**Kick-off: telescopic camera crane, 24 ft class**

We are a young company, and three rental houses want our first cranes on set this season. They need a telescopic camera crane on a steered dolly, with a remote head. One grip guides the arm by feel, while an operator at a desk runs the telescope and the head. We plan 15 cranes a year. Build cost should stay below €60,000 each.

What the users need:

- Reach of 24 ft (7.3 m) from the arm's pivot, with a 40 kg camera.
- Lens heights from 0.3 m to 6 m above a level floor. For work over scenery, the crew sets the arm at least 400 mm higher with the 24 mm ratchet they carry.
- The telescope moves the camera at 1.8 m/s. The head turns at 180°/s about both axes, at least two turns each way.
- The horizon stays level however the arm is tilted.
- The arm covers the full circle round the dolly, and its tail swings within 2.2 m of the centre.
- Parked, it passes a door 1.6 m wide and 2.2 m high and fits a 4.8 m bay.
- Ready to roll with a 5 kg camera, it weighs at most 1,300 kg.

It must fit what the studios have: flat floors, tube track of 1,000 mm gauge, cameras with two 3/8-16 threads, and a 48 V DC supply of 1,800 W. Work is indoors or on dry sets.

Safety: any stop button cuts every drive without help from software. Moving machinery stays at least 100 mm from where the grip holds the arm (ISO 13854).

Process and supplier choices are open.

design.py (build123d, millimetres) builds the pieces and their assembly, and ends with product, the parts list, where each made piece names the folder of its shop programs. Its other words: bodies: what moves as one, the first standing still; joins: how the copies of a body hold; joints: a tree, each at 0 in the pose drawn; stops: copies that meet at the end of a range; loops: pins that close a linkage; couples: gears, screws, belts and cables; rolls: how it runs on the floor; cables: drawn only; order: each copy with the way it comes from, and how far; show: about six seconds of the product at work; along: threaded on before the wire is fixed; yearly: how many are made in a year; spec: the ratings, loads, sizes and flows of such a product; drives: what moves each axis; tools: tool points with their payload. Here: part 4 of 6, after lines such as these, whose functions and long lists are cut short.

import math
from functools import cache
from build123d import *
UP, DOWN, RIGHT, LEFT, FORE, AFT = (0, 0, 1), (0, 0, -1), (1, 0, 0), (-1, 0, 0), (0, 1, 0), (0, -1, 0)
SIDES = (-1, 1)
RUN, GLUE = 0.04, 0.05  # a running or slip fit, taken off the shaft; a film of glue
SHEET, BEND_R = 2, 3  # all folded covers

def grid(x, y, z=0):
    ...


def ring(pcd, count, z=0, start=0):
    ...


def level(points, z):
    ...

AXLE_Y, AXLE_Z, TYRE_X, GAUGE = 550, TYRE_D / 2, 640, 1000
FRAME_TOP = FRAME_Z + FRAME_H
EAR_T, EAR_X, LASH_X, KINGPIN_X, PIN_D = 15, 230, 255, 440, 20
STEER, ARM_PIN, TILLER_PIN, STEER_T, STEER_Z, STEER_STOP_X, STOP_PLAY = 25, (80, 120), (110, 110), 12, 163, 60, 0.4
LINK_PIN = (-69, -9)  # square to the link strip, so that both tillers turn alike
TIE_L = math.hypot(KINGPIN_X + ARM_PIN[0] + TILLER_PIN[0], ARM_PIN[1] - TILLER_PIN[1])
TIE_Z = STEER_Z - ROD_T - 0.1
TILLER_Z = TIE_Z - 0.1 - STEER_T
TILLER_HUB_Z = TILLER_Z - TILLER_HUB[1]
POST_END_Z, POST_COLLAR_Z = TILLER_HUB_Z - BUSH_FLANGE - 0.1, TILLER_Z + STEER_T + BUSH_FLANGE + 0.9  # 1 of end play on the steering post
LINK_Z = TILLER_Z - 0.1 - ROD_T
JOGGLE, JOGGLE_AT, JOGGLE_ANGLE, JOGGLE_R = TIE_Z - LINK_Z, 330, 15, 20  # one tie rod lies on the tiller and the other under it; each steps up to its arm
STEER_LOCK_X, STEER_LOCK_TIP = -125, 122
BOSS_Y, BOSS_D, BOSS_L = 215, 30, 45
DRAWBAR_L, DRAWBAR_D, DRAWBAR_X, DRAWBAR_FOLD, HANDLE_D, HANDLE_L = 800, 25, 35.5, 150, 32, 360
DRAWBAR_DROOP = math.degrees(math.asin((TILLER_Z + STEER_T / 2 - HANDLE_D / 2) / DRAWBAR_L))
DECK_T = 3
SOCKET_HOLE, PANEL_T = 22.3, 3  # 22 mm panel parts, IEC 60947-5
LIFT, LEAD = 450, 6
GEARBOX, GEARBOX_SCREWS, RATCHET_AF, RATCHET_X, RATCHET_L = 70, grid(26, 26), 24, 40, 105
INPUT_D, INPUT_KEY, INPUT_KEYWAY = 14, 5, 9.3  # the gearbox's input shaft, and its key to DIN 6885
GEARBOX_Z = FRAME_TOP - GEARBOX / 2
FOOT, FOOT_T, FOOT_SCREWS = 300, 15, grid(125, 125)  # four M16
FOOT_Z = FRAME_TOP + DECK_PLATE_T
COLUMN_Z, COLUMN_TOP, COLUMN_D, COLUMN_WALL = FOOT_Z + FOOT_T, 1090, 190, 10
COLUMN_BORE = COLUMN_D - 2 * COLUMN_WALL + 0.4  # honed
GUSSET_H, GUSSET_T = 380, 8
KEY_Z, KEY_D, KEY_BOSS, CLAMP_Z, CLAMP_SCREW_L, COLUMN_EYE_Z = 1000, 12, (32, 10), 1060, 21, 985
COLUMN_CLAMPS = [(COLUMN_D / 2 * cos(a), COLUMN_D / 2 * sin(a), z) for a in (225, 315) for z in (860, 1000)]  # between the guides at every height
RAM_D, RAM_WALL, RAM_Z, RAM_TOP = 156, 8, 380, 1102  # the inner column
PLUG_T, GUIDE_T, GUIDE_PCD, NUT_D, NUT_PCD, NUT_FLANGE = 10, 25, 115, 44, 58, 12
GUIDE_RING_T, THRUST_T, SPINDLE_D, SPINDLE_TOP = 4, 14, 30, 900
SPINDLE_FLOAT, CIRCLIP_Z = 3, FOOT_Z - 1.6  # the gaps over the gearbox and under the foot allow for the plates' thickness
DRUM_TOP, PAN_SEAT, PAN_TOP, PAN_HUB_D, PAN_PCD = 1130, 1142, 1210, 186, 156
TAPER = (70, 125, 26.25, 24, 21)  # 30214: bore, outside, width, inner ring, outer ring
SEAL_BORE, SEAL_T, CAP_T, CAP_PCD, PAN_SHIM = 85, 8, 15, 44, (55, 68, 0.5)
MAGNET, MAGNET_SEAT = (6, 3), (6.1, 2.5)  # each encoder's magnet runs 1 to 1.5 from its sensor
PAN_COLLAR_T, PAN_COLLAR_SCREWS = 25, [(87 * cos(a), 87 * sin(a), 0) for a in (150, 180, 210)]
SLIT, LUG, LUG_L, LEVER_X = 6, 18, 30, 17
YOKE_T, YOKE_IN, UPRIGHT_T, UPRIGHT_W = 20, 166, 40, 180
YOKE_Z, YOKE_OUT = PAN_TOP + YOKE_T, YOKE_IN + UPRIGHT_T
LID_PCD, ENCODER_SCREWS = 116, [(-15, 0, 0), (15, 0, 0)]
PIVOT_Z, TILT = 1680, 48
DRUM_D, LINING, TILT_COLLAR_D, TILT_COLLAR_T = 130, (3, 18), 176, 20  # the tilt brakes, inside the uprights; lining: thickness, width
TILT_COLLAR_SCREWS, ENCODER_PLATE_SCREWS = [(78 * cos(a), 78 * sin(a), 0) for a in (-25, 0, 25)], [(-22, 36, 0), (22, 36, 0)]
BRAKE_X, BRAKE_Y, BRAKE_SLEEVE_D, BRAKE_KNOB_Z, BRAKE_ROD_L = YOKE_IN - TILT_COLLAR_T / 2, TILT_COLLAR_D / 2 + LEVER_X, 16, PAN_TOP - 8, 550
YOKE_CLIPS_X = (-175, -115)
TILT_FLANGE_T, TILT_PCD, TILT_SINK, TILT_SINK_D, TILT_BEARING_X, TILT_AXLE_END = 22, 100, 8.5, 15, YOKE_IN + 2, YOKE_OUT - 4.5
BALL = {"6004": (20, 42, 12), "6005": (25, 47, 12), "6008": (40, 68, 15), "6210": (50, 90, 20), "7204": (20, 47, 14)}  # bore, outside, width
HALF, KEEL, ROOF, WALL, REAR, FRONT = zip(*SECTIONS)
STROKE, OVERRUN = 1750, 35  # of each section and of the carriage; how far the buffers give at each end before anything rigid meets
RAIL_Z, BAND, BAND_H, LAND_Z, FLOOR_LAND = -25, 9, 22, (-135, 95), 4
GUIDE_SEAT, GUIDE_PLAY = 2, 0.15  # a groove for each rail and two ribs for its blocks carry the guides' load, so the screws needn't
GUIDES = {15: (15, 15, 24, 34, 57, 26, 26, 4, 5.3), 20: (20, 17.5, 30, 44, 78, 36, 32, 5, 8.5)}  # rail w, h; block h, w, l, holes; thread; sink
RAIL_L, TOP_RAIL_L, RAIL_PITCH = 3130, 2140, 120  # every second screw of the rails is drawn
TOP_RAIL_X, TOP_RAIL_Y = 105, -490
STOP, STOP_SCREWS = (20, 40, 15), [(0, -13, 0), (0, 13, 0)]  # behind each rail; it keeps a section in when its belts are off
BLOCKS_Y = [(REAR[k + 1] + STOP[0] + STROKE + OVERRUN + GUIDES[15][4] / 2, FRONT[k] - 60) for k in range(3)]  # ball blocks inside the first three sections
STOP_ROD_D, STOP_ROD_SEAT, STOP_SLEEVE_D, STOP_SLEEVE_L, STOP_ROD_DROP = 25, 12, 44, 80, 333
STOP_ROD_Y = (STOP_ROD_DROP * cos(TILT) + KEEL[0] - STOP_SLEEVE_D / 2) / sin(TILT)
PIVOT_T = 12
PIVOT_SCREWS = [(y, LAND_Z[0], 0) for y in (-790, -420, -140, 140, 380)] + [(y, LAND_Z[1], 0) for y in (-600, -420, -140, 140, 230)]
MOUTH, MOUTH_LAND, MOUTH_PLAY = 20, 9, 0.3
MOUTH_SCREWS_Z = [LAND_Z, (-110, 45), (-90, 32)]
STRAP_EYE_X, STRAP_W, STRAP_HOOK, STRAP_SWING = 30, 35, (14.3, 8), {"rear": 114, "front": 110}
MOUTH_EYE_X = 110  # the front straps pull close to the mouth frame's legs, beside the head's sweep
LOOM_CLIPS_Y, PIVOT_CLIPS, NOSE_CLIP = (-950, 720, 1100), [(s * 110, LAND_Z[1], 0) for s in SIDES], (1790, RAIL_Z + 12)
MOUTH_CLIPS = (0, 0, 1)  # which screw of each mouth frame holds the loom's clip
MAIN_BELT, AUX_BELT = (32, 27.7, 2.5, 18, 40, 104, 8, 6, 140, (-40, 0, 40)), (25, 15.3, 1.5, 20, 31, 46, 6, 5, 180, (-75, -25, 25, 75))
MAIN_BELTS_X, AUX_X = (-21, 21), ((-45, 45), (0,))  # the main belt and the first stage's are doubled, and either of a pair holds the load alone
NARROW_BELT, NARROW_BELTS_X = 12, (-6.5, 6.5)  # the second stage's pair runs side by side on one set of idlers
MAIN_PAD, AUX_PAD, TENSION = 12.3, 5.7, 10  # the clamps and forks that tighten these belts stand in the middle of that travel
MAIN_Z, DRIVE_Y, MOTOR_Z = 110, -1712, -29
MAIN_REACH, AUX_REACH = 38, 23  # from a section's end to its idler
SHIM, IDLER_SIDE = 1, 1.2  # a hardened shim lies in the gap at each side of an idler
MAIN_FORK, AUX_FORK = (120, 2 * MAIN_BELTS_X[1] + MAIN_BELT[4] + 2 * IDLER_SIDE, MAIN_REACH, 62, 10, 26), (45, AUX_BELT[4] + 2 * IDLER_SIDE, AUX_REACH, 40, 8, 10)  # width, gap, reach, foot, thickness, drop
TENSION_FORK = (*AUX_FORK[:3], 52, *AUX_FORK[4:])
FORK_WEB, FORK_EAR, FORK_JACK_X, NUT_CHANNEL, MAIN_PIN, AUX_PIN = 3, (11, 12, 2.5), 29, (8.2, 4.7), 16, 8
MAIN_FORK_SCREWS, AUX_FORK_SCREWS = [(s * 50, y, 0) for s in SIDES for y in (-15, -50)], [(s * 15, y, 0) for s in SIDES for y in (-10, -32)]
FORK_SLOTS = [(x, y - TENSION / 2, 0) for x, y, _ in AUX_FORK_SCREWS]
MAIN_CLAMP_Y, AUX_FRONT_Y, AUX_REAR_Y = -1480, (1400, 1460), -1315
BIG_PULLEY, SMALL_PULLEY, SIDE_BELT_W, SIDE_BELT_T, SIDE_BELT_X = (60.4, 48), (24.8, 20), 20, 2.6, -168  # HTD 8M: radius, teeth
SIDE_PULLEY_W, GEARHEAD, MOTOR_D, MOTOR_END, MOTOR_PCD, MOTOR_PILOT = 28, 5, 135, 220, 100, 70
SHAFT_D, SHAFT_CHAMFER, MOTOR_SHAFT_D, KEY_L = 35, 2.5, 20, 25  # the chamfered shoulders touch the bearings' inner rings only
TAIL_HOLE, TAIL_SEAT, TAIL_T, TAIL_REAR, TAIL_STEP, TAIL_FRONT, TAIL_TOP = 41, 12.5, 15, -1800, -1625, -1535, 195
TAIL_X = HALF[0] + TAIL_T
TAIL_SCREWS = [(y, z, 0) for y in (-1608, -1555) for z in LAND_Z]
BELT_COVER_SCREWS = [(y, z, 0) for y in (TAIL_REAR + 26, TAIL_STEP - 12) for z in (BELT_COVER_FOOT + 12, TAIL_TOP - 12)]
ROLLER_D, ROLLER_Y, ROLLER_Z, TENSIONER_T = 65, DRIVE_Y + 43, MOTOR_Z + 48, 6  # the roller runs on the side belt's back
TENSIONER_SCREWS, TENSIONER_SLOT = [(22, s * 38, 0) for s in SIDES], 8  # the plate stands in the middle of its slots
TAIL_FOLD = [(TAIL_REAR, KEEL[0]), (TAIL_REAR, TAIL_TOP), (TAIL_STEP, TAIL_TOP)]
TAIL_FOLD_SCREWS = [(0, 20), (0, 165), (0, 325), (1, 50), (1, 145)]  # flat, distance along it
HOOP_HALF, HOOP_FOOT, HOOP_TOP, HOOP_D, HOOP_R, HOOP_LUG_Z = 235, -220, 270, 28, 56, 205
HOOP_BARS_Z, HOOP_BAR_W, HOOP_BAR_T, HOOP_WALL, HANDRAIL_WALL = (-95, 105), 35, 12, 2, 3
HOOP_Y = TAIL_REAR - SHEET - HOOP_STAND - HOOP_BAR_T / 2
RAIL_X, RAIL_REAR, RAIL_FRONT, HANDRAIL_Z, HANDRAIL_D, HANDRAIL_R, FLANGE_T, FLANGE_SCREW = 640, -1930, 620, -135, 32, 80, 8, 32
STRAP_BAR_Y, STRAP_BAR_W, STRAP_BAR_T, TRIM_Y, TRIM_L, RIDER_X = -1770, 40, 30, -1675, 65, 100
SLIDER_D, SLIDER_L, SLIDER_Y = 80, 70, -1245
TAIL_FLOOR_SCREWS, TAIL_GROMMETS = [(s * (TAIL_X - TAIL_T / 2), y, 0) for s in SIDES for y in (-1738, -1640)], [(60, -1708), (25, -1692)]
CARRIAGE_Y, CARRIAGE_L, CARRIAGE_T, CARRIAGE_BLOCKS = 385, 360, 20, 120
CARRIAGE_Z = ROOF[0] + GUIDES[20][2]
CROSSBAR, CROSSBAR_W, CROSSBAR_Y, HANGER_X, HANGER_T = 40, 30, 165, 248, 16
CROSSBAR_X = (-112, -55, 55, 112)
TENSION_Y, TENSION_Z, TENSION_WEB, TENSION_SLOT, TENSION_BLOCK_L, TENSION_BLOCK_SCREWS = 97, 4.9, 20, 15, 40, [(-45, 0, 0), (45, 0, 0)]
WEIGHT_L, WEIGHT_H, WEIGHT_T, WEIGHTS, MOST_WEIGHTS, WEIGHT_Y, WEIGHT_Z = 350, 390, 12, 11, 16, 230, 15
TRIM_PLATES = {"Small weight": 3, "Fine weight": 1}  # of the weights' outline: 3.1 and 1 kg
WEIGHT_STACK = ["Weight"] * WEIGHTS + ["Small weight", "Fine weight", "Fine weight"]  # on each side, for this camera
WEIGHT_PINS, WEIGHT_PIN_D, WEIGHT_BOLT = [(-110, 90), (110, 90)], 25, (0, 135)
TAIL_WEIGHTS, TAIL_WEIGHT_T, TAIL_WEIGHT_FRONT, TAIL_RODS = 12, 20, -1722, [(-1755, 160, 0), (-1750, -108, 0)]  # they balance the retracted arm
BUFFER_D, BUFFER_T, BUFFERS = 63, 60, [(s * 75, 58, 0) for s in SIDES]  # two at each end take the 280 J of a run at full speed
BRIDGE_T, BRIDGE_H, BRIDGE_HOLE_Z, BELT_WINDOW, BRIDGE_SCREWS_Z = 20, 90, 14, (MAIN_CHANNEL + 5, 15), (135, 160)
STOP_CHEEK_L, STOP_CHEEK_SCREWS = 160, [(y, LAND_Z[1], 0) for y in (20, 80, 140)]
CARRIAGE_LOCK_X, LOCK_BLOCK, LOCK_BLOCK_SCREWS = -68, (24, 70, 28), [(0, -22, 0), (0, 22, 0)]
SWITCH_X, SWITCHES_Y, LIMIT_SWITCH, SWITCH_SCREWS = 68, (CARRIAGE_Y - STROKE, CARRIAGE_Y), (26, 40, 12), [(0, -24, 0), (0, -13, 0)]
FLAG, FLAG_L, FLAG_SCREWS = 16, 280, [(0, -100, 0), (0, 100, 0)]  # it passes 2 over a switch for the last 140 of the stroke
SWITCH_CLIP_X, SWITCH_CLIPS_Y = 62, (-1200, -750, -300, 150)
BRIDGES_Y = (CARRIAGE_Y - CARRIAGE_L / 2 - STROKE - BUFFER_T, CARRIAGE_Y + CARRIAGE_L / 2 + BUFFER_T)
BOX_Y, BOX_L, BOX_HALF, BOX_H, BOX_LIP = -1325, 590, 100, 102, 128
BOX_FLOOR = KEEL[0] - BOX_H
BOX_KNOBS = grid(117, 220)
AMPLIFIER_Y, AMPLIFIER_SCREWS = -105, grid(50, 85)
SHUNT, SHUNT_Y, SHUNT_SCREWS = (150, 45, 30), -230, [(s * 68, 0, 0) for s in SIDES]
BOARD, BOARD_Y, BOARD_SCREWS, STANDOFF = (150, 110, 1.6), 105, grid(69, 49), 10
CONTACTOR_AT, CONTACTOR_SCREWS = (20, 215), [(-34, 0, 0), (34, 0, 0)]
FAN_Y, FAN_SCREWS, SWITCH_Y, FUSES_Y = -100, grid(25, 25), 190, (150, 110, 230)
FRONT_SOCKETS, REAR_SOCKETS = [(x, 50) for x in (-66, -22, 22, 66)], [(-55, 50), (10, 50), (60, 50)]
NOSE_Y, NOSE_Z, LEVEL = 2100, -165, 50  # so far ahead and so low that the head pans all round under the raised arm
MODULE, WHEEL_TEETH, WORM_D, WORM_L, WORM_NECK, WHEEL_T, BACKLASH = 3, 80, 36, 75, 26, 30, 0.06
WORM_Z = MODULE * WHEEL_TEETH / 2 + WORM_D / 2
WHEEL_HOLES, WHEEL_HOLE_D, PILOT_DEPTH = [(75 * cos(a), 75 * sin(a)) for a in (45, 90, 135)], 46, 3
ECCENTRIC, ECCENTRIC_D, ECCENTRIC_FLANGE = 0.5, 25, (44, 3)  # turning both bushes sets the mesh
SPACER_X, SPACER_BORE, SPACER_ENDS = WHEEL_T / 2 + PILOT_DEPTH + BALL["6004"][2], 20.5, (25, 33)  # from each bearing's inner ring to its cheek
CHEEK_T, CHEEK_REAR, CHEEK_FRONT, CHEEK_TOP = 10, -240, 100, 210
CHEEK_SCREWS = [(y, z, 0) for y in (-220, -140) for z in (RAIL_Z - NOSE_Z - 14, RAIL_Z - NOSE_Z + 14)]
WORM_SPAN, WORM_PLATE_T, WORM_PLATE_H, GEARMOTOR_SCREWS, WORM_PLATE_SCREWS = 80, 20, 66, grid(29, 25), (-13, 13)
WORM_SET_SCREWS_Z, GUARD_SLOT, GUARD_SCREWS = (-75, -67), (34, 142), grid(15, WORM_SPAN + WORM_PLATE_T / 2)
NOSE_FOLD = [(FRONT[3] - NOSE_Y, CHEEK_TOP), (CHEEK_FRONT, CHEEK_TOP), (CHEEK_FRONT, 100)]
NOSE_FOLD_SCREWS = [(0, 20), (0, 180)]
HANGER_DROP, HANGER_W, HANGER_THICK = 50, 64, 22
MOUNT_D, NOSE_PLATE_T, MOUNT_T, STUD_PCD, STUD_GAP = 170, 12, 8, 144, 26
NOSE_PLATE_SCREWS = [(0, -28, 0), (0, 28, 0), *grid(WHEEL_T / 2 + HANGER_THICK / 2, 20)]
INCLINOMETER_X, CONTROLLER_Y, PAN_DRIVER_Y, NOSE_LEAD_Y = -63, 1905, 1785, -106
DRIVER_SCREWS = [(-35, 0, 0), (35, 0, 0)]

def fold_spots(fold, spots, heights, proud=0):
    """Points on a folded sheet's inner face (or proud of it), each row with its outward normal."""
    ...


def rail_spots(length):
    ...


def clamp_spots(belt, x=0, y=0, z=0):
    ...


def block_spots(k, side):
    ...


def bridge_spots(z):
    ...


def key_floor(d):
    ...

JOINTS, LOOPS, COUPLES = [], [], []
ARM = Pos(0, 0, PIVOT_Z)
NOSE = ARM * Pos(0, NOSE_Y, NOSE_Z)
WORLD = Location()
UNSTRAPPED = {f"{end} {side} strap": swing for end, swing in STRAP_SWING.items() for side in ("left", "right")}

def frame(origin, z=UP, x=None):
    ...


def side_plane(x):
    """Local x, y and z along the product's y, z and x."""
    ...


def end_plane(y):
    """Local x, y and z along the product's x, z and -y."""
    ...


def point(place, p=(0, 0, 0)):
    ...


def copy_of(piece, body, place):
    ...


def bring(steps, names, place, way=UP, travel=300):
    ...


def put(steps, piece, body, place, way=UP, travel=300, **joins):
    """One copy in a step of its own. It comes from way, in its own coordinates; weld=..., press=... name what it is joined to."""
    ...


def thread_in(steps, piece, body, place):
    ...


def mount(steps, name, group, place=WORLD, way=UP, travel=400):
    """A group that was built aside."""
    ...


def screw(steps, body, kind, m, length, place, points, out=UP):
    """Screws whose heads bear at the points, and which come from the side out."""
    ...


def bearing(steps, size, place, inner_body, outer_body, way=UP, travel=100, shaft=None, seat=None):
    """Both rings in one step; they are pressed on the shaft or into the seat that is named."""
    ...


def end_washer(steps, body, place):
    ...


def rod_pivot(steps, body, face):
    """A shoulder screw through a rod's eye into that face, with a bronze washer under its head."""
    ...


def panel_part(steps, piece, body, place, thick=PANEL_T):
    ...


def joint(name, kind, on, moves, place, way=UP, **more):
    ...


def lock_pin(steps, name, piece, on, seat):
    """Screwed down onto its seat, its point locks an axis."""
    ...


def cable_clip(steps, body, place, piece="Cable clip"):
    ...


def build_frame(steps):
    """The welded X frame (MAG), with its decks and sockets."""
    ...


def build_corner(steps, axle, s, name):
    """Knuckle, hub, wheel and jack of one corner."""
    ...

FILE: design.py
def build_axle(steps, end):
    """Both corners of one end, its tiller, tie rods and drawbar."""
    axle = (Rot(0, 0, 180) if end == "rear" else WORLD) * Pos(0, AXLE_Y)
    names = [f"{end} {side}" for side in (("right", "left") if end == "rear" else ("left", "right"))]
    for s, name in zip(SIDES, names):
        build_corner(steps, axle, s, name)
    tiller, drawbar, group = end + " tiller", end + " drawbar", []
    hinge = axle * Pos(0, BOSS_Y, TILLER_Z + STEER_T / 2)
    plate = put(group, "Tiller", tiller, axle * Pos(0, 0, TILLER_Z))
    put(group, "Drawbar boss", tiller, hinge * side_plane(0), RIGHT, weld=plate)
    hub = put(group, "Tiller hub", tiller, axle * Pos(0, 0, TILLER_HUB_Z), DOWN, 20, weld=plate)
    put(group, "Flanged bush", tiller, axle * Pos(0, 0, TILLER_Z + STEER_T), travel=20, press=plate)
    put(group, "Flanged bush", tiller, axle * frame((0, 0, TILLER_HUB_Z), DOWN), travel=20, press=hub)
    mount(steps, tiller, group, axle, DOWN, 60)
    end_washer(steps, "dolly", axle * frame((0, 0, POST_END_Z), DOWN))
    joint(end + " steering", "hinge", "dolly", tiller, axle * Pos(0, 0, TILLER_Z), **({"range": [-STEER, STEER], "holds_by": "hand"} if end == "rear" else {}))
    for s, name in zip(SIDES, names):
        side, z = (0, 0, s), TIE_Z if s > 0 else LINK_Z
        inner, outer = Vector(-s * TILLER_PIN[0], TILLER_PIN[1], z), Vector(s * (KINGPIN_X + ARM_PIN[0]), ARM_PIN[1], z)
        rod = axle * frame(inner, UP, outer - inner)
        put(steps, "Tie rod", name + " tie rod", rod, side, 100)
        for body, pin, underside in ((tiller, inner, TILLER_Z), (name + " knuckle", outer, STEER_Z)):
            rod_pivot(steps, body, axle * frame((pin.X, pin.Y, underside + STEER_T * (s > 0)), side))
        joint(name + " tie rod", "hinge", tiller, name + " tie rod", rod)
        LOOPS.append({"between": [name + " tie rod", name + " knuckle"], "at": point(rod, (TIE_L, 0, JOGGLE)), "axis": UP})
    if end == "rear":
        lock_pin(steps, "steering lock", "Long lock pin", "dolly", axle * Pos(STEER_LOCK_X, 0, FRAME_TOP + DECK_T))
    lying, group = hinge * Rot(-DRAWBAR_DROOP, 0, 0), []
    handle = put(group, "Drawbar handle", drawbar, lying * Pos(0, DRAWBAR_L) * frame((0, 0, 0), RIGHT, DOWN))
    tubes = [put(group, "Drawbar tube", drawbar, lying * frame((s * DRAWBAR_X, 0, 0), FORE, RIGHT), DOWN, 40, weld=handle) for s in SIDES]
    put(group, "Drawbar rung", drawbar, lying * frame((DRAWBAR_D / 2 - DRAWBAR_X, 0.7 * DRAWBAR_L, 0), RIGHT, UP), RIGHT, 40, weld=tubes)
    mount(steps, drawbar, group, hinge, FORE, 100)
    outside = DRAWBAR_X + DRAWBAR_D / 2
    screw(steps, drawbar, "Cap", 10, 110, lying, [(-outside, 0, 0)], LEFT)
    put(steps, "Lock nut M10", drawbar, lying * frame((outside, 0, 0), RIGHT), travel=20)
    joint(drawbar, "hinge", tiller, drawbar, hinge, RIGHT, range=[0, DRAWBAR_FOLD], holds_by="hand", after=UNSTRAPPED)

def build_dolly(steps):
    build_frame(steps)
    build_lift_gearbox(steps)
    build_axle(steps, "rear")
    build_axle(steps, "front")
    x, y = LINK_PIN[0], AXLE_Y + LINK_PIN[1]
    put(steps, "Link strip", "link strip", frame((0, 0, LINK_Z), UP, (x, y, 0)), DOWN, 60)
    for s, end in zip(SIDES, ("rear", "front")):
        rod_pivot(steps, end + " tiller", frame((s * x, s * y, TILLER_Z), DOWN))
    joint("link strip", "hinge", "rear tiller", "link strip", Pos(-x, -y, LINK_Z))
    LOOPS.append({"between": ["link strip", "front tiller"], "at": [x, y, LINK_Z], "axis": UP})


def build_lift_gearbox(steps):
    at = Pos(0, 0, GEARBOX_Z)
    shaft = at * frame((0, 0, 0), LEFT, DOWN)
    parts = [copy_of("Bevel gearbox", "dolly", at), copy_of("Gearbox input", "ratchet", shaft), copy_of("Gearbox output", "spindle", at)]
    bring(steps, parts, WORLD, DOWN, 200)
    screw(steps, "dolly", "Sunk", 6, 30, WORLD, level(GEARBOX_SCREWS, FOOT_Z))
    stub = shaft * Pos(0, 0, RATCHET_X)
    put(steps, "Ratchet stub", "ratchet", stub * Rot(0, 0, -90), travel=120)
    put(steps, "Set screw M6x6", "ratchet", stub * frame(((INPUT_D - RUN) / 2 + 6, 0, 13), RIGHT), travel=10)
    joint("ratchet", "hinge", "dolly", "ratchet", stub)
    joint("spindle", "hinge", "dolly", "spindle", Pos(0, 0, COLUMN_Z))
    COUPLES.append({"follows": "spindle", "drive": "lift", "ratio": -360 / LEAD, "between": ["Lift spindle-1", "Lift nut-1"], "unit": True})
    COUPLES.append({"follows": "ratchet", "drive": "spindle", "ratio": -1, "between": ["Gearbox input-1", "Gearbox output-1"], "unit": True})


def build_column(steps):
    group, at = [], Pos(0, 0, COLUMN_Z)
    foot = put(group, "Column foot", "dolly", Pos(0, 0, FOOT_Z))
    tube = put(group, "Outer column", "dolly", at, weld=foot)
    boss = frame((0, COLUMN_D / 2, KEY_Z), FORE)
    put(group, "Key boss", "dolly", boss, travel=20, weld=tube)
    for x, y, _ in ring(2, 4):
        put(group, "Gusset", "dolly", at * frame((x * COLUMN_D / 2, y * COLUMN_D / 2, 0), (y, -x, 0), (x, y, 0)) * Pos(0, 0, -GUSSET_T / 2), RIGHT, weld=[foot, tube])
    bring(group, [copy_of(f"Thrust bearing {part}", "dolly", at) for part in ("seat", "balls")], WORLD, UP, 800)
    inner, spindle, bottom = [], [], Pos(0, 0, RAM_Z - PLUG_T)
    ram = put(inner, "Inner column", "column", Pos(0, 0, RAM_Z))
    put(inner, "Nut plug", "column", bottom, DOWN, 60, weld=ram)
    post = put(inner, "Pan post", "column", Pos(0, 0, RAM_TOP), travel=60, weld=ram)
    bring(spindle, [copy_of("Lift nut", "column", bottom), copy_of("Lift spindle", "spindle", WORLD)], WORLD)
    put(spindle, "Thrust bearing race", "spindle", at, DOWN, 70, press="Lift spindle-1")  # the bearing comes apart: its race is pressed on at the bench, and no force passes the balls
    mount(inner, "lift spindle", spindle, WORLD, DOWN, 560)
    screw(inner, "column", "Cap", 6, 25, bottom, ring(NUT_PCD, 4, -NUT_FLANGE, 45), DOWN)
    put(inner, "Guide disc", "column", bottom * Pos(0, 0, -GUIDE_T), DOWN, 130)
    put(inner, "Guide ring", "column", bottom * Pos(0, 0, -GUIDE_T - GUIDE_RING_T), DOWN, 130)
    screw(inner, "column", "Cap", 8, 45, bottom, ring(GUIDE_PCD, 4, -GUIDE_T - GUIDE_RING_T), DOWN)
    mount(group, "inner column", inner, travel=850)
    put(group, "Circlip", "spindle", Pos(0, 0, CIRCLIP_Z - 1.22), DOWN, 30, snap="Lift spindle-1")
    put(group, "Column bush", "dolly", Pos(0, 0, COLUMN_TOP), travel=200)
    put(group, "Key screw", "dolly", boss * Pos(0, 0, KEY_BOSS[1] + 1), travel=40)
    for x, y, _ in ring(2, 4, 0, 45):
        seat = COLUMN_BORE / 2 - 0.15 + 12
        screw(group, "dolly", "Cap", 8, 12, WORLD, [(x * seat, y * seat, CLAMP_Z)], (x, y, 0))
    for x, y, z in COLUMN_CLAMPS:  # they press the inner column against both guides, and are eased to work the lift
        put(group, "Clamp screw", "dolly", frame((0, 0, z), (x, y, 0)) * Pos(0, 0, RAM_D / 2 + CLAMP_SCREW_L), travel=30)
    put(group, "Eye bolt M8", "dolly", frame((COLUMN_D / 2, 0, COLUMN_EYE_Z), RIGHT, FORE), travel=20)
    mount(steps, "column", group, travel=100)
    screw(steps, "dolly", "Cap", 16, 35, WORLD, level(FOOT_SCREWS, COLUMN_Z))
    joint("lift", "slide", "dolly", "column", Pos(0, 0, COLUMN_TOP), range=[0, LIFT], holds_by=["Lift spindle-1", "Lift nut-1"], after=UNSTRAPPED)
    return post


def encoder_magnet(steps, body, face, shaft):
    holder = put(steps, "Magnet holder", body, face, travel=20, glue=shaft)
    put(steps, "Magnet", body, face * Pos(0, 0, -MAGNET_SEAT[1]), travel=20, glue=holder)


def axis_encoder(steps, place):
    put(steps, "Axis encoder", "yoke", place, travel=20)
    screw(steps, "yoke", "Button", 3, 14, place, level(ENCODER_SCREWS, 10))


def build_pan(steps, post):
    group, hub_z = [], DRUM_TOP + 1
    collar = frame((0, 0, hub_z - PAN_COLLAR_T), UP, FORE)
    hub = put(group, "Pan hub", "yoke", collar * Pos(0, 0, PAN_COLLAR_T))
    bearing(group, "30214", frame((0, 0, PAN_SEAT + TAPER[2]), DOWN), "column", "yoke", travel=50, shaft=post, seat=hub)
    bearing(group, "30214", Pos(0, 0, PAN_TOP - TAPER[2]), "column", "yoke", travel=50, shaft=post, seat=hub)
    put(group, "Pan seal", "yoke", Pos(0, 0, hub_z), DOWN, 20, press=hub)
    put(group, "Pan brake collar", "yoke", collar, DOWN, 30)
    screw(group, "yoke", "Sunk", 6, 35, collar, PAN_COLLAR_SCREWS, DOWN)
    mount(steps, "pan hub", group, travel=130)
    put(steps, "Clamping lever", "yoke", collar * frame((COLUMN_D / 2 + 1 + LEVER_X, -SLIT / 2 - LUG, PAN_COLLAR_T / 2), AFT, RIGHT), travel=45)
    put(steps, "Pan shim", "column", Pos(0, 0, PAN_TOP - PAN_SHIM[2]), travel=30)  # picked for 0.03 to 0.05 of preload
    cap = put(steps, "Pan cap", "column", Pos(0, 0, PAN_TOP), travel=30)
    screw(steps, "column", "Sunk", 8, 30, WORLD, ring(CAP_PCD, 4, PAN_TOP + CAP_T))
    encoder_magnet(steps, "column", Pos(0, 0, PAN_TOP + CAP_T), cap)
    put(steps, "Yoke base", "yoke", Pos(0, 0, PAN_TOP), travel=40)
    screw(steps, "yoke", "Cap", 8, 35, WORLD, ring(PAN_PCD, 8, YOKE_Z, 22.5))
    put(steps, "Pan lid", "yoke", Pos(0, 0, YOKE_Z), travel=30)
    screw(steps, "yoke", "Button", 4, 10, WORLD, ring(LID_PCD, 4, YOKE_Z + PANEL_T))
    axis_encoder(steps, Pos(0, 0, YOKE_Z + PANEL_T))
    for piece, x in zip(("Supply clip", "Desk clip"), YOKE_CLIPS_X):
        cable_clip(steps, "yoke", frame((x, -UPRIGHT_W / 2 - 5, PAN_TOP + YOKE_T / 2), AFT, LEFT), piece)
    # The arm swings all round without a stop. The grip brings it back the way it went: its cables hang outside, with slack for half a turn each way
    joint("pan", "hinge", "column", "yoke", Pos(0, 0, PAN_SEAT + 30), holds_by=["Pan brake collar-1", post], after=UNSTRAPPED)


SECTION_NAMES, SECTION_BODIES = ("Fixed", "First", "Second", "Third"), ("arm", "first section", "second section", "third section")


def belt_clamp(steps, body, belt, place, tapped, way, travel):
    """Pad and toothed plate on a wall; the plate is tapped where the screws come through the wall."""
    kind, pad = ("Main", MAIN_PAD) if belt is MAIN_BELT else ("Stage", AUX_PAD)
    put(steps, f"{kind} belt pad", body, place, way, travel)
    return put(steps, f"{kind} belt {'nut plate' if tapped else 'plate'}", body, place * Pos(0, 0, pad), way, travel)


def idler(steps, kind, wheels, body, fork_at, axle_z, tensions=False):
    """A fork with its toothed idlers, built aside; wheels names each one's hinge and gives its place along the pin."""
    (width, gap, reach, *_), pin = (MAIN_FORK, MAIN_PIN) if kind == "Main" else (AUX_FORK, AUX_PIN)
    group, axle = [], fork_at * frame((0, reach, axle_z), RIGHT, FORE)
    fork = put(group, f"{kind} {'tension' if tensions else 'idler'} fork", body, fork_at)
    if tensions:
        bring(group, [copy_of("Nut M5", body, fork_at * frame(spot, UP, FORE)) for spot in level(FORK_SLOTS, TENSION_FORK[4] - NUT_CHANNEL[1])], fork_at, UP, 10)
    names = [put(group, f"{kind} idler", name, axle * Pos(0, 0, x), RIGHT, 80) for name, x in wheels.items()]
    shims = [frame((0, 0, s * gap / 2), (0, 0, -s)) for s in SIDES] + [Pos(0, 0, -SHIM / 2)] * (len(wheels) - 1)
    bring(group, [copy_of(f"Shim {pin}", body, axle * place) for place in shims], axle, RIGHT, 60)
    put(group, f"Idler pin {pin}x{width}", body, axle * Pos(0, 0, -width / 2), travel=width + 5, press=fork)
    mount(steps, fork, group, fork_at, UP if kind == "Main" else FORE, 120)
    for name, x in wheels.items():
        joint(name, "hinge", body, name, Pos(point(axle, (0, 0, x))), RIGHT)
    return names


def stage_idler(steps, k, s, x):
    body, front = SECTION_BODIES[k], s > 0
    fork_at = ARM * frame((x, FRONT[k] + TENSION / 2 if front else REAR[k], KEEL[k] + WALL[k]), UP, (s, 0, 0))
    name = f"{SECTION_NAMES[k].lower()} {'front' if front else 'rear'} {'left ' if x < 0 else 'right ' if x else ''}idler"
    wheel, = idler(steps, "Stage", {name: 0}, body, fork_at, -WALL[k] / 2, front)
    screw(steps, body, "Sunk", 5, 12, fork_at, level(FORK_SLOTS if front else AUX_FORK_SCREWS, -WALL[k]), DOWN)
    if front:
        jacks = [fork_at * frame((i * FORK_JACK_X, 20 - TENSION / 2, -WALL[k] / 2), FORE) for i in SIDES]
        bring(steps, [copy_of("Set screw M5x20", body, place) for place in jacks], fork_at, FORE, 22)
    return name, wheel


def fit_section(k):
    """The steps that give a section its rails, ball blocks and belt clamps, and the clamp plates by their place."""
    steps, body, clamps = [], SECTION_BODIES[k], {}
    put(steps, f"{SECTION_NAMES[k]} section", body, ARM)
    for s in SIDES:
        if k < 3:
            for y in BLOCKS_Y[k]:
                group, at = [], ARM * frame((s * (HALF[k + 1] - GUIDE_SEAT), y, RAIL_Z), (s, 0, 0), FORE)
                block = put(group, "Ball block 15", body, at)
                put(group, "Block shim", body, at * Pos(0, 0, GUIDES[15][2]), travel=20)
                mount(steps, block, group, at, RIGHT, FRONT[k] - y + 40)  # on a length of rail that holds it in line while its screws go in
            screw(steps, body, "Sunk", 4, 14, ARM, block_spots(k, s), (s, 0, 0))
        if k > 0:
            rail = ARM * frame((s * (HALF[k] - GUIDE_SEAT), REAR[k] + STOP[0] + RAIL_L / 2, RAIL_Z), (s, 0, 0), FORE)
            put(steps, "Section rail", body, rail, travel=30)
            screw(steps, body, "Cap", 4, 16, rail, [(y, 0, GUIDES[15][1] - GUIDES[15][8]) for y in rail_spots(RAIL_L)])
            stop = rail * Pos(-(RAIL_L + STOP[0]) / 2, 0, GUIDE_SEAT)
            put(steps, "Section stop", body, stop, travel=30)
            screw(steps, body, "Button", 5, 25, stop, level(STOP_SCREWS, STOP[2]))
    for x in AUX_X[k % 2]:
        if k < 2:
            at = ARM * Pos(x, AUX_FRONT_Y[k], KEEL[k] + WALL[k])
            clamps[x] = belt_clamp(steps, body, AUX_BELT, at, True, FORE, 260)
            screw(steps, body, "Sunk", 5, (20, 16)[k], at, clamp_spots(AUX_BELT, z=-WALL[k]), DOWN)
        else:
            at = ARM * frame((x, AUX_REAR_Y, KEEL[k]), DOWN, RIGHT)
            clamps[x] = belt_clamp(steps, body, AUX_BELT, at, False, UP, 30)
            screw(steps, body, "Button", 5, 20, at, clamp_spots(AUX_BELT, z=AUX_PAD + AUX_BELT[6]))
    if k == 1:
        at = ARM * Pos(0, MAIN_CLAMP_Y, ROOF[1])
        clamps["main"] = belt_clamp(steps, body, MAIN_BELT, at, False, UP, 30)
        screw(steps, body, "Button", 6, 30, at, clamp_spots(MAIN_BELT, z=MAIN_PAD + MAIN_BELT[6]))
    return steps, clamps


def build_telescope():
    """The sections are nested from the smallest outward, each from the rear. Each stage belt is fast to the section
    outside its idlers and to the one inside them, which so goes twice as far."""
    inner, clamps, idlers = None, {}, {}
    for k in (3, 2, 1, 0):
        steps, clamps[k] = fit_section(k)
        if inner:
            mount(steps, f"sections {k + 1} to 3", inner, WORLD, AFT, 3600)
        if k in (1, 2):
            idlers[k] = [stage_idler(steps, k, -1, x) for x in AUX_X[k - 1]]
        inner = steps
    for k in (0, 1, 2):
        at, x = ARM * end_plane(FRONT[k]), HALF[k] + MOUTH_PLAY + MOUTH
        put(steps, f"{SECTION_NAMES[k]} mouth frame", SECTION_BODIES[k], at, FORE if k else AFT, 320)
        put(steps, "Cable clip", SECTION_BODIES[k], at * frame((-x, MOUTH_SCREWS_Z[k][MOUTH_CLIPS[k]], MOUTH / 2), LEFT, AFT), travel=30)
        for s in SIDES:
            spots = [(s * (x + 1.5 * (s < 0 and i == MOUTH_CLIPS[k])), z, MOUTH / 2) for i, z in enumerate(MOUTH_SCREWS_Z[k])]
            screw(steps, SECTION_BODIES[k], "Button", 6, 30, at, spots, (s, 0, 0))
    for k in (1, 2):
        for x, (rear, rear_wheel) in zip(AUX_X[k - 1], idlers[k]):
            front, wheel = stage_idler(steps, k, 1, x)
            piece, beside = ("Stage belt", (0,)) if k == 1 else ("Narrow stage belt", NARROW_BELTS_X)
            belts = [thread_in(steps, piece, SECTION_BODIES[k], ARM * Pos(0, REAR[k] - AUX_REACH, KEEL[k] + WALL[k] / 2) * side_plane(x + off)) for off in beside]
            COUPLES.extend([{"follows": front, "drive": ("telescope", "second section")[k - 1], "between": [wheel, clamps[k - 1][x]], "belt": belts[0]},
                            {"follows": rear, "drive": front, "between": [rear_wheel, wheel], "belt": belts[-1]}])
        COUPLES.append({"follows": SECTION_BODIES[k + 1], "drive": front, "between": [clamps[k + 1][x], wheel], "belt": belts[-1]})
    for k in (1, 2, 3):
        more = {"range": [0, STROKE]} if k == 1 else {}
        joint(SECTION_BODIES[k] if k > 1 else "telescope", "slide", SECTION_BODIES[k - 1], SECTION_BODIES[k], ARM * Pos(0, BLOCKS_Y[k - 1][0], RAIL_Z), FORE, **more)
    return steps, clamps[1]["main"]


def buffer_bridge(steps, s):
    group, at = [], ARM * frame((0, BRIDGES_Y[s > 0] + s * BRIDGE_T, ROOF[0]), (0, -s, 0), (s, 0, 0))
    name = put(group, "Buffer bridge", "arm", at)
    bring(group, [copy_of("Buffer", "arm", at * Pos(*spot)) for spot in level(BUFFERS, BRIDGE_T)], at, UP, 20)
    if s < 0:
        put(group, "Bridge bush", "arm", at * Pos(-SWITCH_X, BRIDGE_HOLE_Z), travel=25, press=name)
    mount(steps, name, group, at, FORE, 100)
    screw(steps, "arm", "Cap", 8, 35, at, bridge_spots(BRIDGE_T))


def build_carriage(steps):
    """It is clamped to the main belts' upper runs, and so goes rearward as far as the first section goes out."""
    at, group, top = ARM * Pos(0, CARRIAGE_Y, CARRIAGE_Z), [], CARRIAGE_T
    for s in SIDES:
        rail = ARM * frame((s * TOP_RAIL_X, TOP_RAIL_Y, ROOF[0]), UP, FORE)
        put(steps, "Carriage rail", "arm", rail, travel=30)
        screw(steps, "arm", "Cap", 5, 20, rail, [(y, 0, GUIDES[20][1] - GUIDES[20][8]) for y in rail_spots(TOP_RAIL_L)])
    for y in SWITCHES_Y:
        switch = ARM * Pos(SWITCH_X, y, ROOF[0])
        put(steps, "Limit switch", "arm", switch, travel=30)
        screw(steps, "arm", "Sunk", 4, 20, switch, level(SWITCH_SCREWS, LIMIT_SWITCH[2]))
    for y in SWITCH_CLIPS_Y:
        clip = ARM * frame((SWITCH_CLIP_X, y, ROOF[0]), UP, LEFT)
        put(steps, "Small cable clip", "arm", clip, travel=30)
        screw(steps, "arm", "Button", 4, 8, clip, [(0, 0, 1)])
    block = ARM * Pos(CARRIAGE_LOCK_X, CARRIAGE_Y, ROOF[0])
    put(steps, "Lock block", "arm", block, travel=30)
    screw(steps, "arm", "Sunk", 8, 40, block, level(LOCK_BLOCK_SCREWS, LOCK_BLOCK[2]))
    put(group, "Carriage plate", "carriage", at)
    put(group, "Switch flag", "carriage", at * Pos(SWITCH_X, 0, -FLAG), DOWN, 30)
    screw(group, "carriage", "Cap", 5, 30, at * Pos(SWITCH_X, 0), level(FLAG_SCREWS, top))
    put(group, "Tension block", "carriage", at * frame((0, 0, 0), DOWN, RIGHT), travel=30)
    screw(group, "carriage", "Cap", 6, 30, at, level(TENSION_BLOCK_SCREWS, top))
    for x, y, _ in grid(TOP_RAIL_X, CARRIAGE_BLOCKS):
        block = at * frame((x, y, -GUIDES[20][2]), UP, FORE)
        put(group, "Ball block 20", "carriage", block, DOWN, 30)
        screw(group, "carriage", "Cap", 5, 25, block, grid(GUIDES[20][5] / 2, GUIDES[20][6] / 2, GUIDES[20][2] + top))
    for s in SIDES:
        clamp = belt_clamp(group, "carriage", MAIN_BELT, at * frame((0, s * TENSION_Y, 0), DOWN, (-s, 0, 0)), True, UP, 30)
        screw(group, "carriage", "Cap", 6, 40, at, clamp_spots(MAIN_BELT, 0, s * TENSION_Y, top))
        screw(group, "carriage", "Cap", 5, 40, at, [(0, s * (TENSION_Y - MAIN_BELT[8] / 2 + TENSION_WEB), -TENSION_Z)], (0, s, 0))
        put(group, "Crossbar", "carriage", at * Pos(0, s * CROSSBAR_Y, top), travel=50)
        screw(group, "carriage", "Cap", 10, 60, at, [(x, s * CROSSBAR_Y, top + CROSSBAR) for x in CROSSBAR_X])
    mount(steps, "carriage", group, WORLD, FORE, 400)
    lock_pin(steps, "carriage lock", "Lock pin", "carriage", at * Pos(CARRIAGE_LOCK_X, 0, top))
    for s in SIDES:
        cheek = ARM * Pos(0, BRIDGES_Y[1] + BRIDGE_T) * side_plane(HALF[0] if s > 0 else -TAIL_X)
        put(steps, "Stop cheek", "arm", cheek, (0, 0, s), 30)
        screw(steps, "arm", "Button", 8, 25, cheek, level(STOP_CHEEK_SCREWS, TAIL_T * (s > 0)), (0, 0, s))
    buffer_bridge(steps, 1)
    joint("carriage", "slide", "arm", "carriage", at, FORE)
    return clamp


def load_carriage(steps):
    """Eleven weights a side and the trim plates balance the sections, nose, head and this camera at every reach; the pins take sixteen, for 40 kg."""
    for s, side in zip(SIDES, ("Left", "Right")):
        group, outer = [], HANGER_X + HANGER_T
        plate = put(group, f"{side} hanger", "carriage", ARM * side_plane(HANGER_X if s > 0 else -outer))
        stack = ARM * frame((s * outer, WEIGHT_Y, WEIGHT_Z), (s, 0, 0), (0, s, 0))
        for spot in WEIGHT_PINS:
            put(group, "Weight pin", "carriage", stack * Pos(*spot, 3 - HANGER_T), travel=30, weld=plate)
        mount(steps, side + " hanger", group, stack, UP, 60)
        spots = [(s * outer, CARRIAGE_Y + i * CROSSBAR_Y, CARRIAGE_Z + CARRIAGE_T + CROSSBAR / 2 + z) for i in SIDES for z in (-10, 10)]
        screw(steps, "carriage", "Sunk", 8, 30, ARM, spots, (s, 0, 0))
        group, thick = [], 0
        for piece in WEIGHT_STACK:
            put(steps, piece, "carriage", stack * Pos(0, 0, thick), travel=220)
            thick += TRIM_PLATES.get(piece, WEIGHT_T)
        put(group, "Weight bolt", "carriage", stack * Pos(*WEIGHT_BOLT, 250 - HANGER_T))
        put(group, "Weight nut", "carriage", stack * Pos(*WEIGHT_BOLT, thick), DOWN, 200)
        mount(steps, side + " weight bolt", group, stack, UP, 170)


def build_tail(steps, section_clamp, carriage_clamp):
    """Motor, drive shaft and main belts, between the tail plates, and the side belt outside the left one."""
    left, right = ARM * side_plane(-TAIL_X), ARM * side_plane(HALF[0])
    shaft_at, motor_at = (ARM * Pos(0, DRIVE_Y, z) * side_plane(0) for z in (MAIN_Z, MOTOR_Z))
    plate = put(steps, "Left tail plate", "arm", left, DOWN, 30)
    screw(steps, "arm", "Button", 8, 25, left, TAIL_SCREWS, DOWN)
    flange = motor_at * Pos(0, 0, -HALF[0])
    bring(steps, [copy_of("Telescope motor", "arm", flange), copy_of("Motor shaft", "motor shaft", flange)], flange, UP, 80)
    screw(steps, "arm", "Sunk", 8, 30, flange, ring(MOTOR_PCD, 4, -TAIL_T), DOWN)
    group = []
    shaft = put(group, "Drive shaft", "drive shaft", shaft_at)
    pulleys = []
    for s, x in zip(SIDES, MAIN_BELTS_X):
        put(group, "Main key", "drive shaft", shaft_at * frame((key_floor(SHAFT_D), 0, x), RIGHT, UP), travel=15)
        pulleys.append(put(group, "Main pulley", "drive shaft", shaft_at * Pos(0, 0, x), (0, 0, s), 200))
        put(group, "Set screw M6x6", "drive shaft", shaft_at * frame((0, SHAFT_D / 2 + 6, x), FORE), travel=20)
    for s in SIDES:
        bearing(group, "6005", shaft_at * frame((0, 0, s * HALF[0]), (0, 0, s)), "drive shaft", "arm", travel=60, shaft=shaft, seat=plate if s < 0 else "Right tail plate-1")
    mount(steps, "drive shaft", group, shaft_at, UP, 80)
    stack = left * Pos(0, 0, TAIL_T)
    bring(steps, [copy_of("Tail rod", "arm", stack * Pos(y, z, 255)) for y, z, _ in TAIL_RODS], stack, UP, 30)
    for k in range(TAIL_WEIGHTS):
        put(steps, "Tail weight", "arm", stack * Pos(0, 0, k * TAIL_WEIGHT_T), travel=400)
    bring(steps, [copy_of("Nut M10", "arm", stack * Pos(*spot)) for spot in level(TAIL_RODS, TAIL_WEIGHTS * TAIL_WEIGHT_T)], stack, UP, 30)
    put(steps, "Right tail plate", "arm", right, travel=130)
    screw(steps, "arm", "Button", 8, 25, right, level(TAIL_SCREWS, TAIL_T))
    buffer_bridge(steps, -1)
    big_at, small_at = (at * Pos(0, 0, SIDE_BELT_X) for at in (shaft_at, motor_at))
    put(steps, "Key", "drive shaft", big_at * frame((key_floor(BALL["6005"][0]), 0, 1), RIGHT, UP), travel=15)
    big = put(steps, "Side pulley", "drive shaft", big_at, DOWN, 40)
    put(steps, "Set screw M6x6", "drive shaft", big_at * frame((0, BALL["6005"][0] / 2 + 6, 0), FORE), travel=60)
    small = put(steps, "Motor pulley", "motor shaft", small_at, DOWN, 40)
    put(steps, "Set screw M6x6", "motor shaft", small_at * frame((0, 16, 0), FORE), travel=16)
    side_belt = thread_in(steps, "Side belt", "arm", big_at * Rot(0, 0, -90))
    tensioner = left * Pos(ROLLER_Y, ROLLER_Z)
    put(steps, "Tensioner plate", "arm", tensioner * Pos(0, 0, -TENSIONER_T), RIGHT, 80)
    screw(steps, "arm", "Button", 6, 20, tensioner, level(TENSIONER_SCREWS, -TENSIONER_T), DOWN)
    roller = tensioner * frame((0, 0, -TENSIONER_T), DOWN)
    bring(steps, [copy_of("Roller stud", "arm", roller), copy_of("Roller", "roller", roller)], roller, UP, 40)
    put(steps, "Belt cover", "arm", left, DOWN, 60)
    screw(steps, "arm", "Cap", 5, 20, left, level(BELT_COVER_SCREWS, -8), DOWN)
    fork_at = ARM * Pos(0, FRONT[0], ROOF[0])
    idlers = dict(zip(("main left idler", "main right idler"), MAIN_BELTS_X))
    wheels = idler(steps, "Main", idlers, "arm", fork_at, MAIN_Z - ROOF[0])
    screw(steps, "arm", "Button", 8, 20, fork_at, level(MAIN_FORK_SCREWS, 10))
    belts = [thread_in(steps, "Main belt", "arm", shaft_at * Pos(0, 0, x)) for x in MAIN_BELTS_X]
    for name, at in (("drive shaft", shaft_at), ("motor shaft", small_at), ("roller", roller * Pos(0, 0, 17))):
        joint(name, "hinge", "arm", name, Pos(at.position), RIGHT)
    COUPLES.extend([{"follows": "drive shaft", "drive": "telescope", "between": [pulleys[0], section_clamp], "belt": belts[0]},
                    *[{"follows": name, "drive": "drive shaft", "between": [wheel, pulley], "belt": belt} for name, wheel, pulley, belt in zip(idlers, wheels, pulleys, belts)],
                    {"follows": "carriage", "drive": "main left idler", "between": [carriage_clamp, wheels[0]], "belt": belts[0]},
                    {"follows": "motor shaft", "drive": "drive shaft", "between": [small, big], "belt": side_belt}])


def build_cage(steps):
    """Tail cover and floor, strap bar, trim weights, handrails and hoop."""
    cover, edges = ARM * side_plane(0), [s * (TAIL_X - TAIL_T / 2) for s in SIDES]
    put(steps, "Tail cover", "arm", cover, (-1, 1, 0), 60)
    for points, out in fold_spots(TAIL_FOLD, TAIL_FOLD_SCREWS[1:], edges, SHEET):
        screw(steps, "arm", "Button", 4, 8, cover, points, out)
    under = ARM * frame((0, STRAP_BAR_Y, KEEL[0]), DOWN, RIGHT)
    put(steps, "Strap bar", "arm", under, travel=30)
    screw(steps, "arm", "Cap", 6, 40, under, grid(edges[1], 10, STRAP_BAR_T))
    for s in SIDES:
        put(steps, "Eye bolt M12", "arm", under * Pos(s * STRAP_EYE_X, 0, STRAP_BAR_T), travel=25)
        put(steps, "Eye bolt M12", "arm", ARM * frame((s * MOUTH_EYE_X, FRONT[0] - MOUTH / 2, KEEL[0] - MOUTH), DOWN, RIGHT), travel=25)
    group, floor = [], ARM * Pos(0, 0, KEEL[0] - SHEET)
    put(group, "Tail floor", "arm", floor)
    bring(group, [copy_of("Grommet", "arm", floor * Pos(*spot)) for spot in TAIL_GROMMETS], floor, DOWN, 10)
    mount(steps, "tail floor", group, floor, DOWN, 20)
    screw(steps, "arm", "Button", 4, 8, floor, TAIL_FLOOR_SCREWS, DOWN)
    trim = floor * frame((edges[1], TRIM_Y, 0), DOWN)
    put(steps, "Trim weight", "arm", trim, travel=30)
    screw(steps, "arm", "Cap", 8, 80, trim, [(0, 0, TRIM_L)])
    for y in LOOM_CLIPS_Y:
        cable_clip(steps, "arm", ARM * frame((-HALF[0], y, LAND_Z[0]), LEFT, UP))
    group, at, flanges = [], ARM * end_plane(HOOP_Y), []
    hoop = put(group, "Hoop", "arm", at)
    for s, z in zip(SIDES, HOOP_BARS_Z):
        flat = put(group, "Hoop bar", "arm", at * Pos(0, z, -HOOP_BAR_T / 2), travel=40, weld=hoop)
        for x in edges:
            put(group, "Hoop spacer", "arm", at * frame((x, z, -HOOP_BAR_T / 2), DOWN), travel=30, weld=flat)
        put(group, "Hoop lug", "arm", at * Pos(s * HOOP_HALF, HOOP_LUG_Z, HOOP_D / 2), travel=30, weld=hoop)
        spacer = put(group, "Rail spacer", "arm", at * Pos(s * HOOP_HALF, HANDRAIL_Z, HOOP_D / 2), travel=30, weld=hoop)
        side = ARM * frame((0, 0, HANDRAIL_Z), (0, 0, s), (s, 0, 0))
        rail = put(group, "Handrail", "arm", side, RIGHT, 100, weld=[spacer, "Handrail-1"] if s > 0 else spacer)
        flanges.append(side * frame((HALF[0], RAIL_FRONT, 0), RIGHT, FORE))
        put(group, "Rail flange", "arm", flanges[-1], DOWN, 20, weld=rail)
    steps.extend([{"group": "cage", "steps": group}, {"put": ["@cage"], "path": [[0, -20, 0], [0, 0, -600]]}])
    screw(steps, "arm", "Sunk", 8, 70, at, [(x, z, HOOP_BAR_T / 2) for x in edges for z in HOOP_BARS_Z])
    for s, flange in zip(SIDES, flanges):
        names = screw([], "arm", "Button", 8, 20, flange, [(i * FLANGE_SCREW, 0, FLANGE_T) for i in SIDES])
        steps.append({"put": names, "path": [[22 * s, 0, 0], [0, 0, -300]]})
        slider = ARM * frame((s * RAIL_X, SLIDER_Y + s * SLIDER_L / 2, HANDRAIL_Z), (0, -s, 0), (s, 0, 0))
        put(steps, "Sliding weight", "arm", slider, RIGHT, SLIDER_D)
        put(steps, "Slider knob", "arm", slider * frame((0, -HANDRAIL_D / 2 - 30, SLIDER_L / 2), AFT), travel=35)
    rider = ARM * frame((RIDER_X + 10, RAIL_REAR, HANDRAIL_Z), LEFT, AFT)
    put(steps, "Rider weight", "arm", rider, RIGHT, 42)
    put(steps, "Star knob M8", "arm", rider * frame((0, -HANDRAIL_D / 2 - 20, 10), AFT), travel=30)


def build_electronics(steps):
    group, at = [], ARM * Pos(0, BOX_Y)
    floor, mid = at * Pos(0, 0, BOX_FLOOR), BOX_FLOOR + BOX_H / 2
    tray = put(group, "Box tray", "arm", at * end_plane(0))
    front, rear = (floor * frame((0, s * (BOX_L / 2 - PANEL_T - 5), 0), (0, s, 0), (-s, 0, 0)) for s in (1, -1))
    put(group, "Box front", "arm", front, travel=30, weld=tray)
    put(group, "Box rear", "arm", rear, travel=30, weld=tray)
    for piece, place, spots, length in (("Servo amplifier", floor * Pos(0, AMPLIFIER_Y), AMPLIFIER_SCREWS, 8), ("Contactor", floor * Pos(*CONTACTOR_AT), CONTACTOR_SCREWS, 10),
                                        ("Shunt regulator", floor * Pos(0, SHUNT_Y), SHUNT_SCREWS, 8)):
        put(group, piece, "arm", place, travel=110)
        screw(group, "arm", "Button", 4, length, place, level(spots, -SHEET), DOWN)
    board = floor * Pos(0, BOARD_Y)
    bring(group, [copy_of("Standoff", "arm", board * Pos(*spot)) for spot in BOARD_SCREWS], WORLD, UP, 110)
    screw(group, "arm", "Button", 3, 6, board, level(BOARD_SCREWS, -SHEET), DOWN)
    put(group, "Main board", "arm", board * Pos(0, 0, STANDOFF), travel=110)
    screw(group, "arm", "Button", 3, 6, board, level(BOARD_SCREWS, STANDOFF + BOARD[2]))
    fan = at * frame((BOX_HALF - SHEET, FAN_Y, mid), LEFT, FORE)
    put(group, "Fan", "arm", fan, AFT, 100)
    screw(group, "arm", "Button", 4, 12, fan, level(FAN_SCREWS, -SHEET), DOWN)
    for piece, y in zip(("Power switch", "Fuse holder", "Loom fuse holder", "Control fuse holder"), (SWITCH_Y, *FUSES_Y)):
        panel_part(group, piece, "arm", at * frame((-BOX_HALF, y, mid), LEFT), SHEET)
    for piece, spot in zip(("Encoder connector", "Connector", "Supply connector", "Loom connector"), FRONT_SOCKETS):  # no plug fits another's socket
        panel_part(group, piece, "arm", front * Pos(*spot, PANEL_T))
    for piece, spot in zip(("Emergency stop", "Limit connector", "Motor connector"), REAR_SOCKETS):
        panel_part(group, piece, "arm", rear * Pos(*spot, PANEL_T))
    mount(steps, "electronics box", group, WORLD, DOWN, 60)
    bring(steps, [copy_of("Star knob M6", "arm", at * frame((x, y, KEEL[0] - SHEET), DOWN)) for x, y, _ in BOX_KNOBS], WORLD, DOWN, 20)

def build_pivot(steps):
    """Pivot plates, tilt axles, and the yoke's uprights with their brake collars and the stop rods between them."""
    rods = [ARM * Pos(0, s * STOP_ROD_Y, -STOP_ROD_DROP) * side_plane(0) for s in SIDES]
    for s in SIDES:
        at = ARM * side_plane(HALF[0] if s > 0 else -HALF[0] - PIVOT_T)
        out, axis = (0, 0, s), ARM * frame((0, 0, 0), (s, 0, 0), (0, s, 0))
        put(steps, "Pivot plate", "arm", at, out, 30)
        screw(steps, "arm", "Button", 8, 25, at, level(PIVOT_SCREWS, PIVOT_T * (s > 0)), out)
        axle_at = axis * Pos(0, 0, HALF[0] + PIVOT_T)
        axle = put(steps, "Tilt axle", "arm", axle_at, travel=30)
        screw(steps, "arm", "Cap", 8, 25, axle_at, ring(TILT_PCD, 6, TILT_FLANGE_T - TILT_SINK))
        group, collar_at = [], axis * frame((0, 0, YOKE_IN), DOWN, LEFT)
        upright = put(group, "Yoke upright", "yoke", axis * Pos(0, 0, YOKE_IN))
        bearing(group, "6210", axis * Pos(0, 0, TILT_BEARING_X), "arm", "yoke", DOWN, 30, shaft=axle, seat=upright)
        collar = put(group, "Tilt brake collar", "yoke", collar_at, travel=30)
        screw(group, "yoke", "Sunk", 8, 55, axis, level(TILT_COLLAR_SCREWS, YOKE_OUT))
        put(group, "Brake lining", "yoke", collar_at * Pos(0, 0, TILT_COLLAR_T - LINING[1]), travel=30, glue=collar)
        mount(steps, upright, group, axis, UP, 80)
        if s < 0:
            for y, z, _ in PIVOT_CLIPS:
                cable_clip(steps, "arm", at * frame((y, z, 0), DOWN, FORE))
            for rod in rods:
                group = []
                name = put(group, "Stop rod", "yoke", rod)
                for i in SIDES:
                    put(group, "Stop sleeve", "yoke", rod * frame((0, 0, i * (YOKE_IN - 2 - STOP_SLEEVE_L)), (0, 0, i)), travel=100, press=name)
                mount(steps, name, group, rod, UP, 60)
        screw(steps, "yoke", "Cap", 8, 50, axis, [(i * STOP_ROD_Y, -STOP_ROD_DROP, YOKE_OUT) for i in SIDES])
    encoder_magnet(steps, "arm", axis * Pos(0, 0, TILT_AXLE_END), axle)
    put(steps, "Encoder plate", "yoke", axis * Pos(0, 0, YOKE_OUT), travel=20)
    screw(steps, "yoke", "Button", 5, 12, axis, level(ENCODER_PLATE_SCREWS, YOKE_OUT + PANEL_T))
    axis_encoder(steps, axis * Pos(0, 0, YOKE_OUT + PANEL_T))
    # Nose down, the head reaches the floor before the arm meets its stop, the sooner the further it is out: the whole range is for work from a rostrum or a stage's edge
    joint("tilt", "hinge", "yoke", "arm", ARM, RIGHT, range=[-TILT, TILT], holds_by=["Brake lining-1", "Tilt axle-1"], after={**UNSTRAPPED, "front drawbar": DRAWBAR_FOLD})


def build_tilt_brakes(steps):
    """A rod is locked in each collar's upper lug; its knob under the yoke presses the sleeve against the lower one."""
    lug = PIVOT_Z + SLIT / 2 + LUG
    for s in SIDES:
        at = Pos(s * BRAKE_X, -s * BRAKE_Y)
        put(steps, "Brake rod", "yoke", at * Pos(0, 0, lug + 11), DOWN, BRAKE_ROD_L)
        put(steps, "Nut M10", "yoke", at * Pos(0, 0, lug), travel=20)
        put(steps, "Brake sleeve", "yoke", at * Pos(0, 0, BRAKE_KNOB_Z), DOWN, BRAKE_ROD_L)
        put(steps, "Brake knob", "yoke", at * frame((0, 0, BRAKE_KNOB_Z), DOWN), travel=50)


def build_nose(steps):
    body, group, worm_at = SECTION_BODIES[3], [], NOSE * frame((0, 0, WORM_Z), FORE, DOWN)
    worm = put(group, "Worm", "worm", worm_at)
    plates = [NOSE * frame((0, s * WORM_SPAN, WORM_Z), (0, s, 0), (-s, 0, 0)) for s in SIDES]
    for k, at in enumerate(plates):
        bearing(group, "7204", at, "worm", body, travel=20, shaft=worm, seat=f"Worm plate-{k + 1}")
        put(group, "Worm plate", body, at, travel=20)
    flange = worm_at * frame((0, 0, -WORM_SPAN - WORM_PLATE_T), DOWN, RIGHT)
    bring(group, [copy_of("Levelling motor", body, plates[0] * Pos(0, 0, WORM_PLATE_T)), copy_of("Levelling motor shaft", "worm", flange)], flange, UP, 50)
    screw(group, body, "Cap", 5, 16, plates[0], level(GEARMOTOR_SCREWS, WORM_PLATE_T + 6))
    bring(group, [copy_of("Set screw M5x6", "worm", worm_at * frame((-11, 0, z), LEFT)) for z in WORM_SET_SCREWS_Z], worm_at, LEFT, 12)
    guard = NOSE * Pos(0, 0, WORM_Z - WORM_PLATE_H / 2 - SHEET)
    put(group, "Worm guard", body, guard, DOWN, 20)
    screw(group, body, "Button", 4, 8, guard, GUARD_SCREWS, DOWN)
    cheeks = [NOSE * side_plane(HALF[3] if s > 0 else -HALF[3] - CHEEK_T) for s in SIDES]
    plate_screws = [(s * (WORM_SPAN + WORM_PLATE_T - 7), WORM_Z + z) for s in SIDES for z in WORM_PLATE_SCREWS]
    swing, under = [], NOSE * Pos(0, 0, -HANGER_DROP - NOSE_PLATE_T)
    axle = put(swing, "Nose axle", body, NOSE * side_plane(0))
    put(swing, "Wheel pilot", "level", NOSE * side_plane(0), travel=80)
    wheel = put(swing, "Worm wheel", "level", NOSE * side_plane(0), travel=70)
    for s in SIDES:
        at = NOSE * frame((s * WHEEL_T / 2, 0, 0), (s, 0, 0), (0, s, 0))
        bearing(swing, "6004", at * Pos(0, 0, PILOT_DEPTH), body, "level", travel=45, shaft=axle, seat=f"Nose hanger-{(s + 3) // 2}")
        put(swing, "Nose hanger", "level", at, travel=45)
        put(swing, "Axle spacer", body, NOSE * frame((s * SPACER_X, 0, 0), (s, 0, 0)), travel=30)
    put(swing, "Nose plate", "level", under, DOWN, 30)
    screw(swing, "level", "Sunk", 8, 25, under, NOSE_PLATE_SCREWS, DOWN)
    sensor = under * frame((INCLINOMETER_X, 0, NOSE_PLATE_T), UP, FORE)
    put(swing, "Inclinometer", "level", sensor, travel=30)
    screw(swing, "level", "Button", 4, 10, sensor, [(s * 17, 0, 3) for s in SIDES])
    mount(group, "nose swing", swing, WORLD, DOWN, 60)
    for s, at in zip(SIDES, cheeks):
        put(group, "Nose cheek", body, at, (0, 0, s), 12)
        screw(group, body, "Button", 6, 20, at, level(plate_screws, CHEEK_T * (s > 0)), (0, 0, s))
        bush = NOSE * frame((s * (HALF[3] + CHEEK_T), -ECCENTRIC, 0), (s, 0, 0), FORE)
        put(group, "Eccentric bush", body, bush, travel=20)
        end_washer(group, body, bush * Pos(ECCENTRIC, 0, ECCENTRIC_FLANGE[1]))
    mount(steps, "nose", group, WORLD, FORE, 220)
    for s, at in zip(SIDES, cheeks):
        screw(steps, body, "Button", 6, 18, at, level(CHEEK_SCREWS, CHEEK_T * (s > 0)), (0, 0, s))
    cover = NOSE * side_plane(0)
    put(steps, "Nose cover", body, cover, (1, 1, 0), 40)
    for points, out in fold_spots(NOSE_FOLD, NOSE_FOLD_SCREWS, [s * (HALF[3] + CHEEK_T / 2) for s in SIDES], SHEET):
        screw(steps, body, "Button", 4, 8, cover, points, out)
    screw(steps, body, "Button", 5, 12, plates[1], level(GEARMOTOR_SCREWS, WORM_PLATE_T + SHEET))
    controller = ARM * frame((0, CONTROLLER_Y, ROOF[3]), UP, FORE)
    put(steps, "Levelling controller", body, controller, travel=40)
    screw(steps, body, "Button", 4, 8, controller, [(s * 48, 0, 3) for s in SIDES])
    driver = ARM * frame((0, PAN_DRIVER_Y, ROOF[3]), UP, FORE)
    put(steps, "Head driver", body, driver, travel=40)
    screw(steps, body, "Button", 4, 8, driver, level(DRIVER_SCREWS, 3))
    cable_clip(steps, body, ARM * frame((-HALF[3], *NOSE_CLIP), LEFT, UP))
    joint("level", "hinge", body, "level", NOSE, RIGHT, range=[-LEVEL, LEVEL])
    joint("worm", "hinge", body, "worm", worm_at)
    COUPLES.append({"follows": "worm", "drive": "level", "ratio": WHEEL_TEETH, "between": [worm, wheel]})
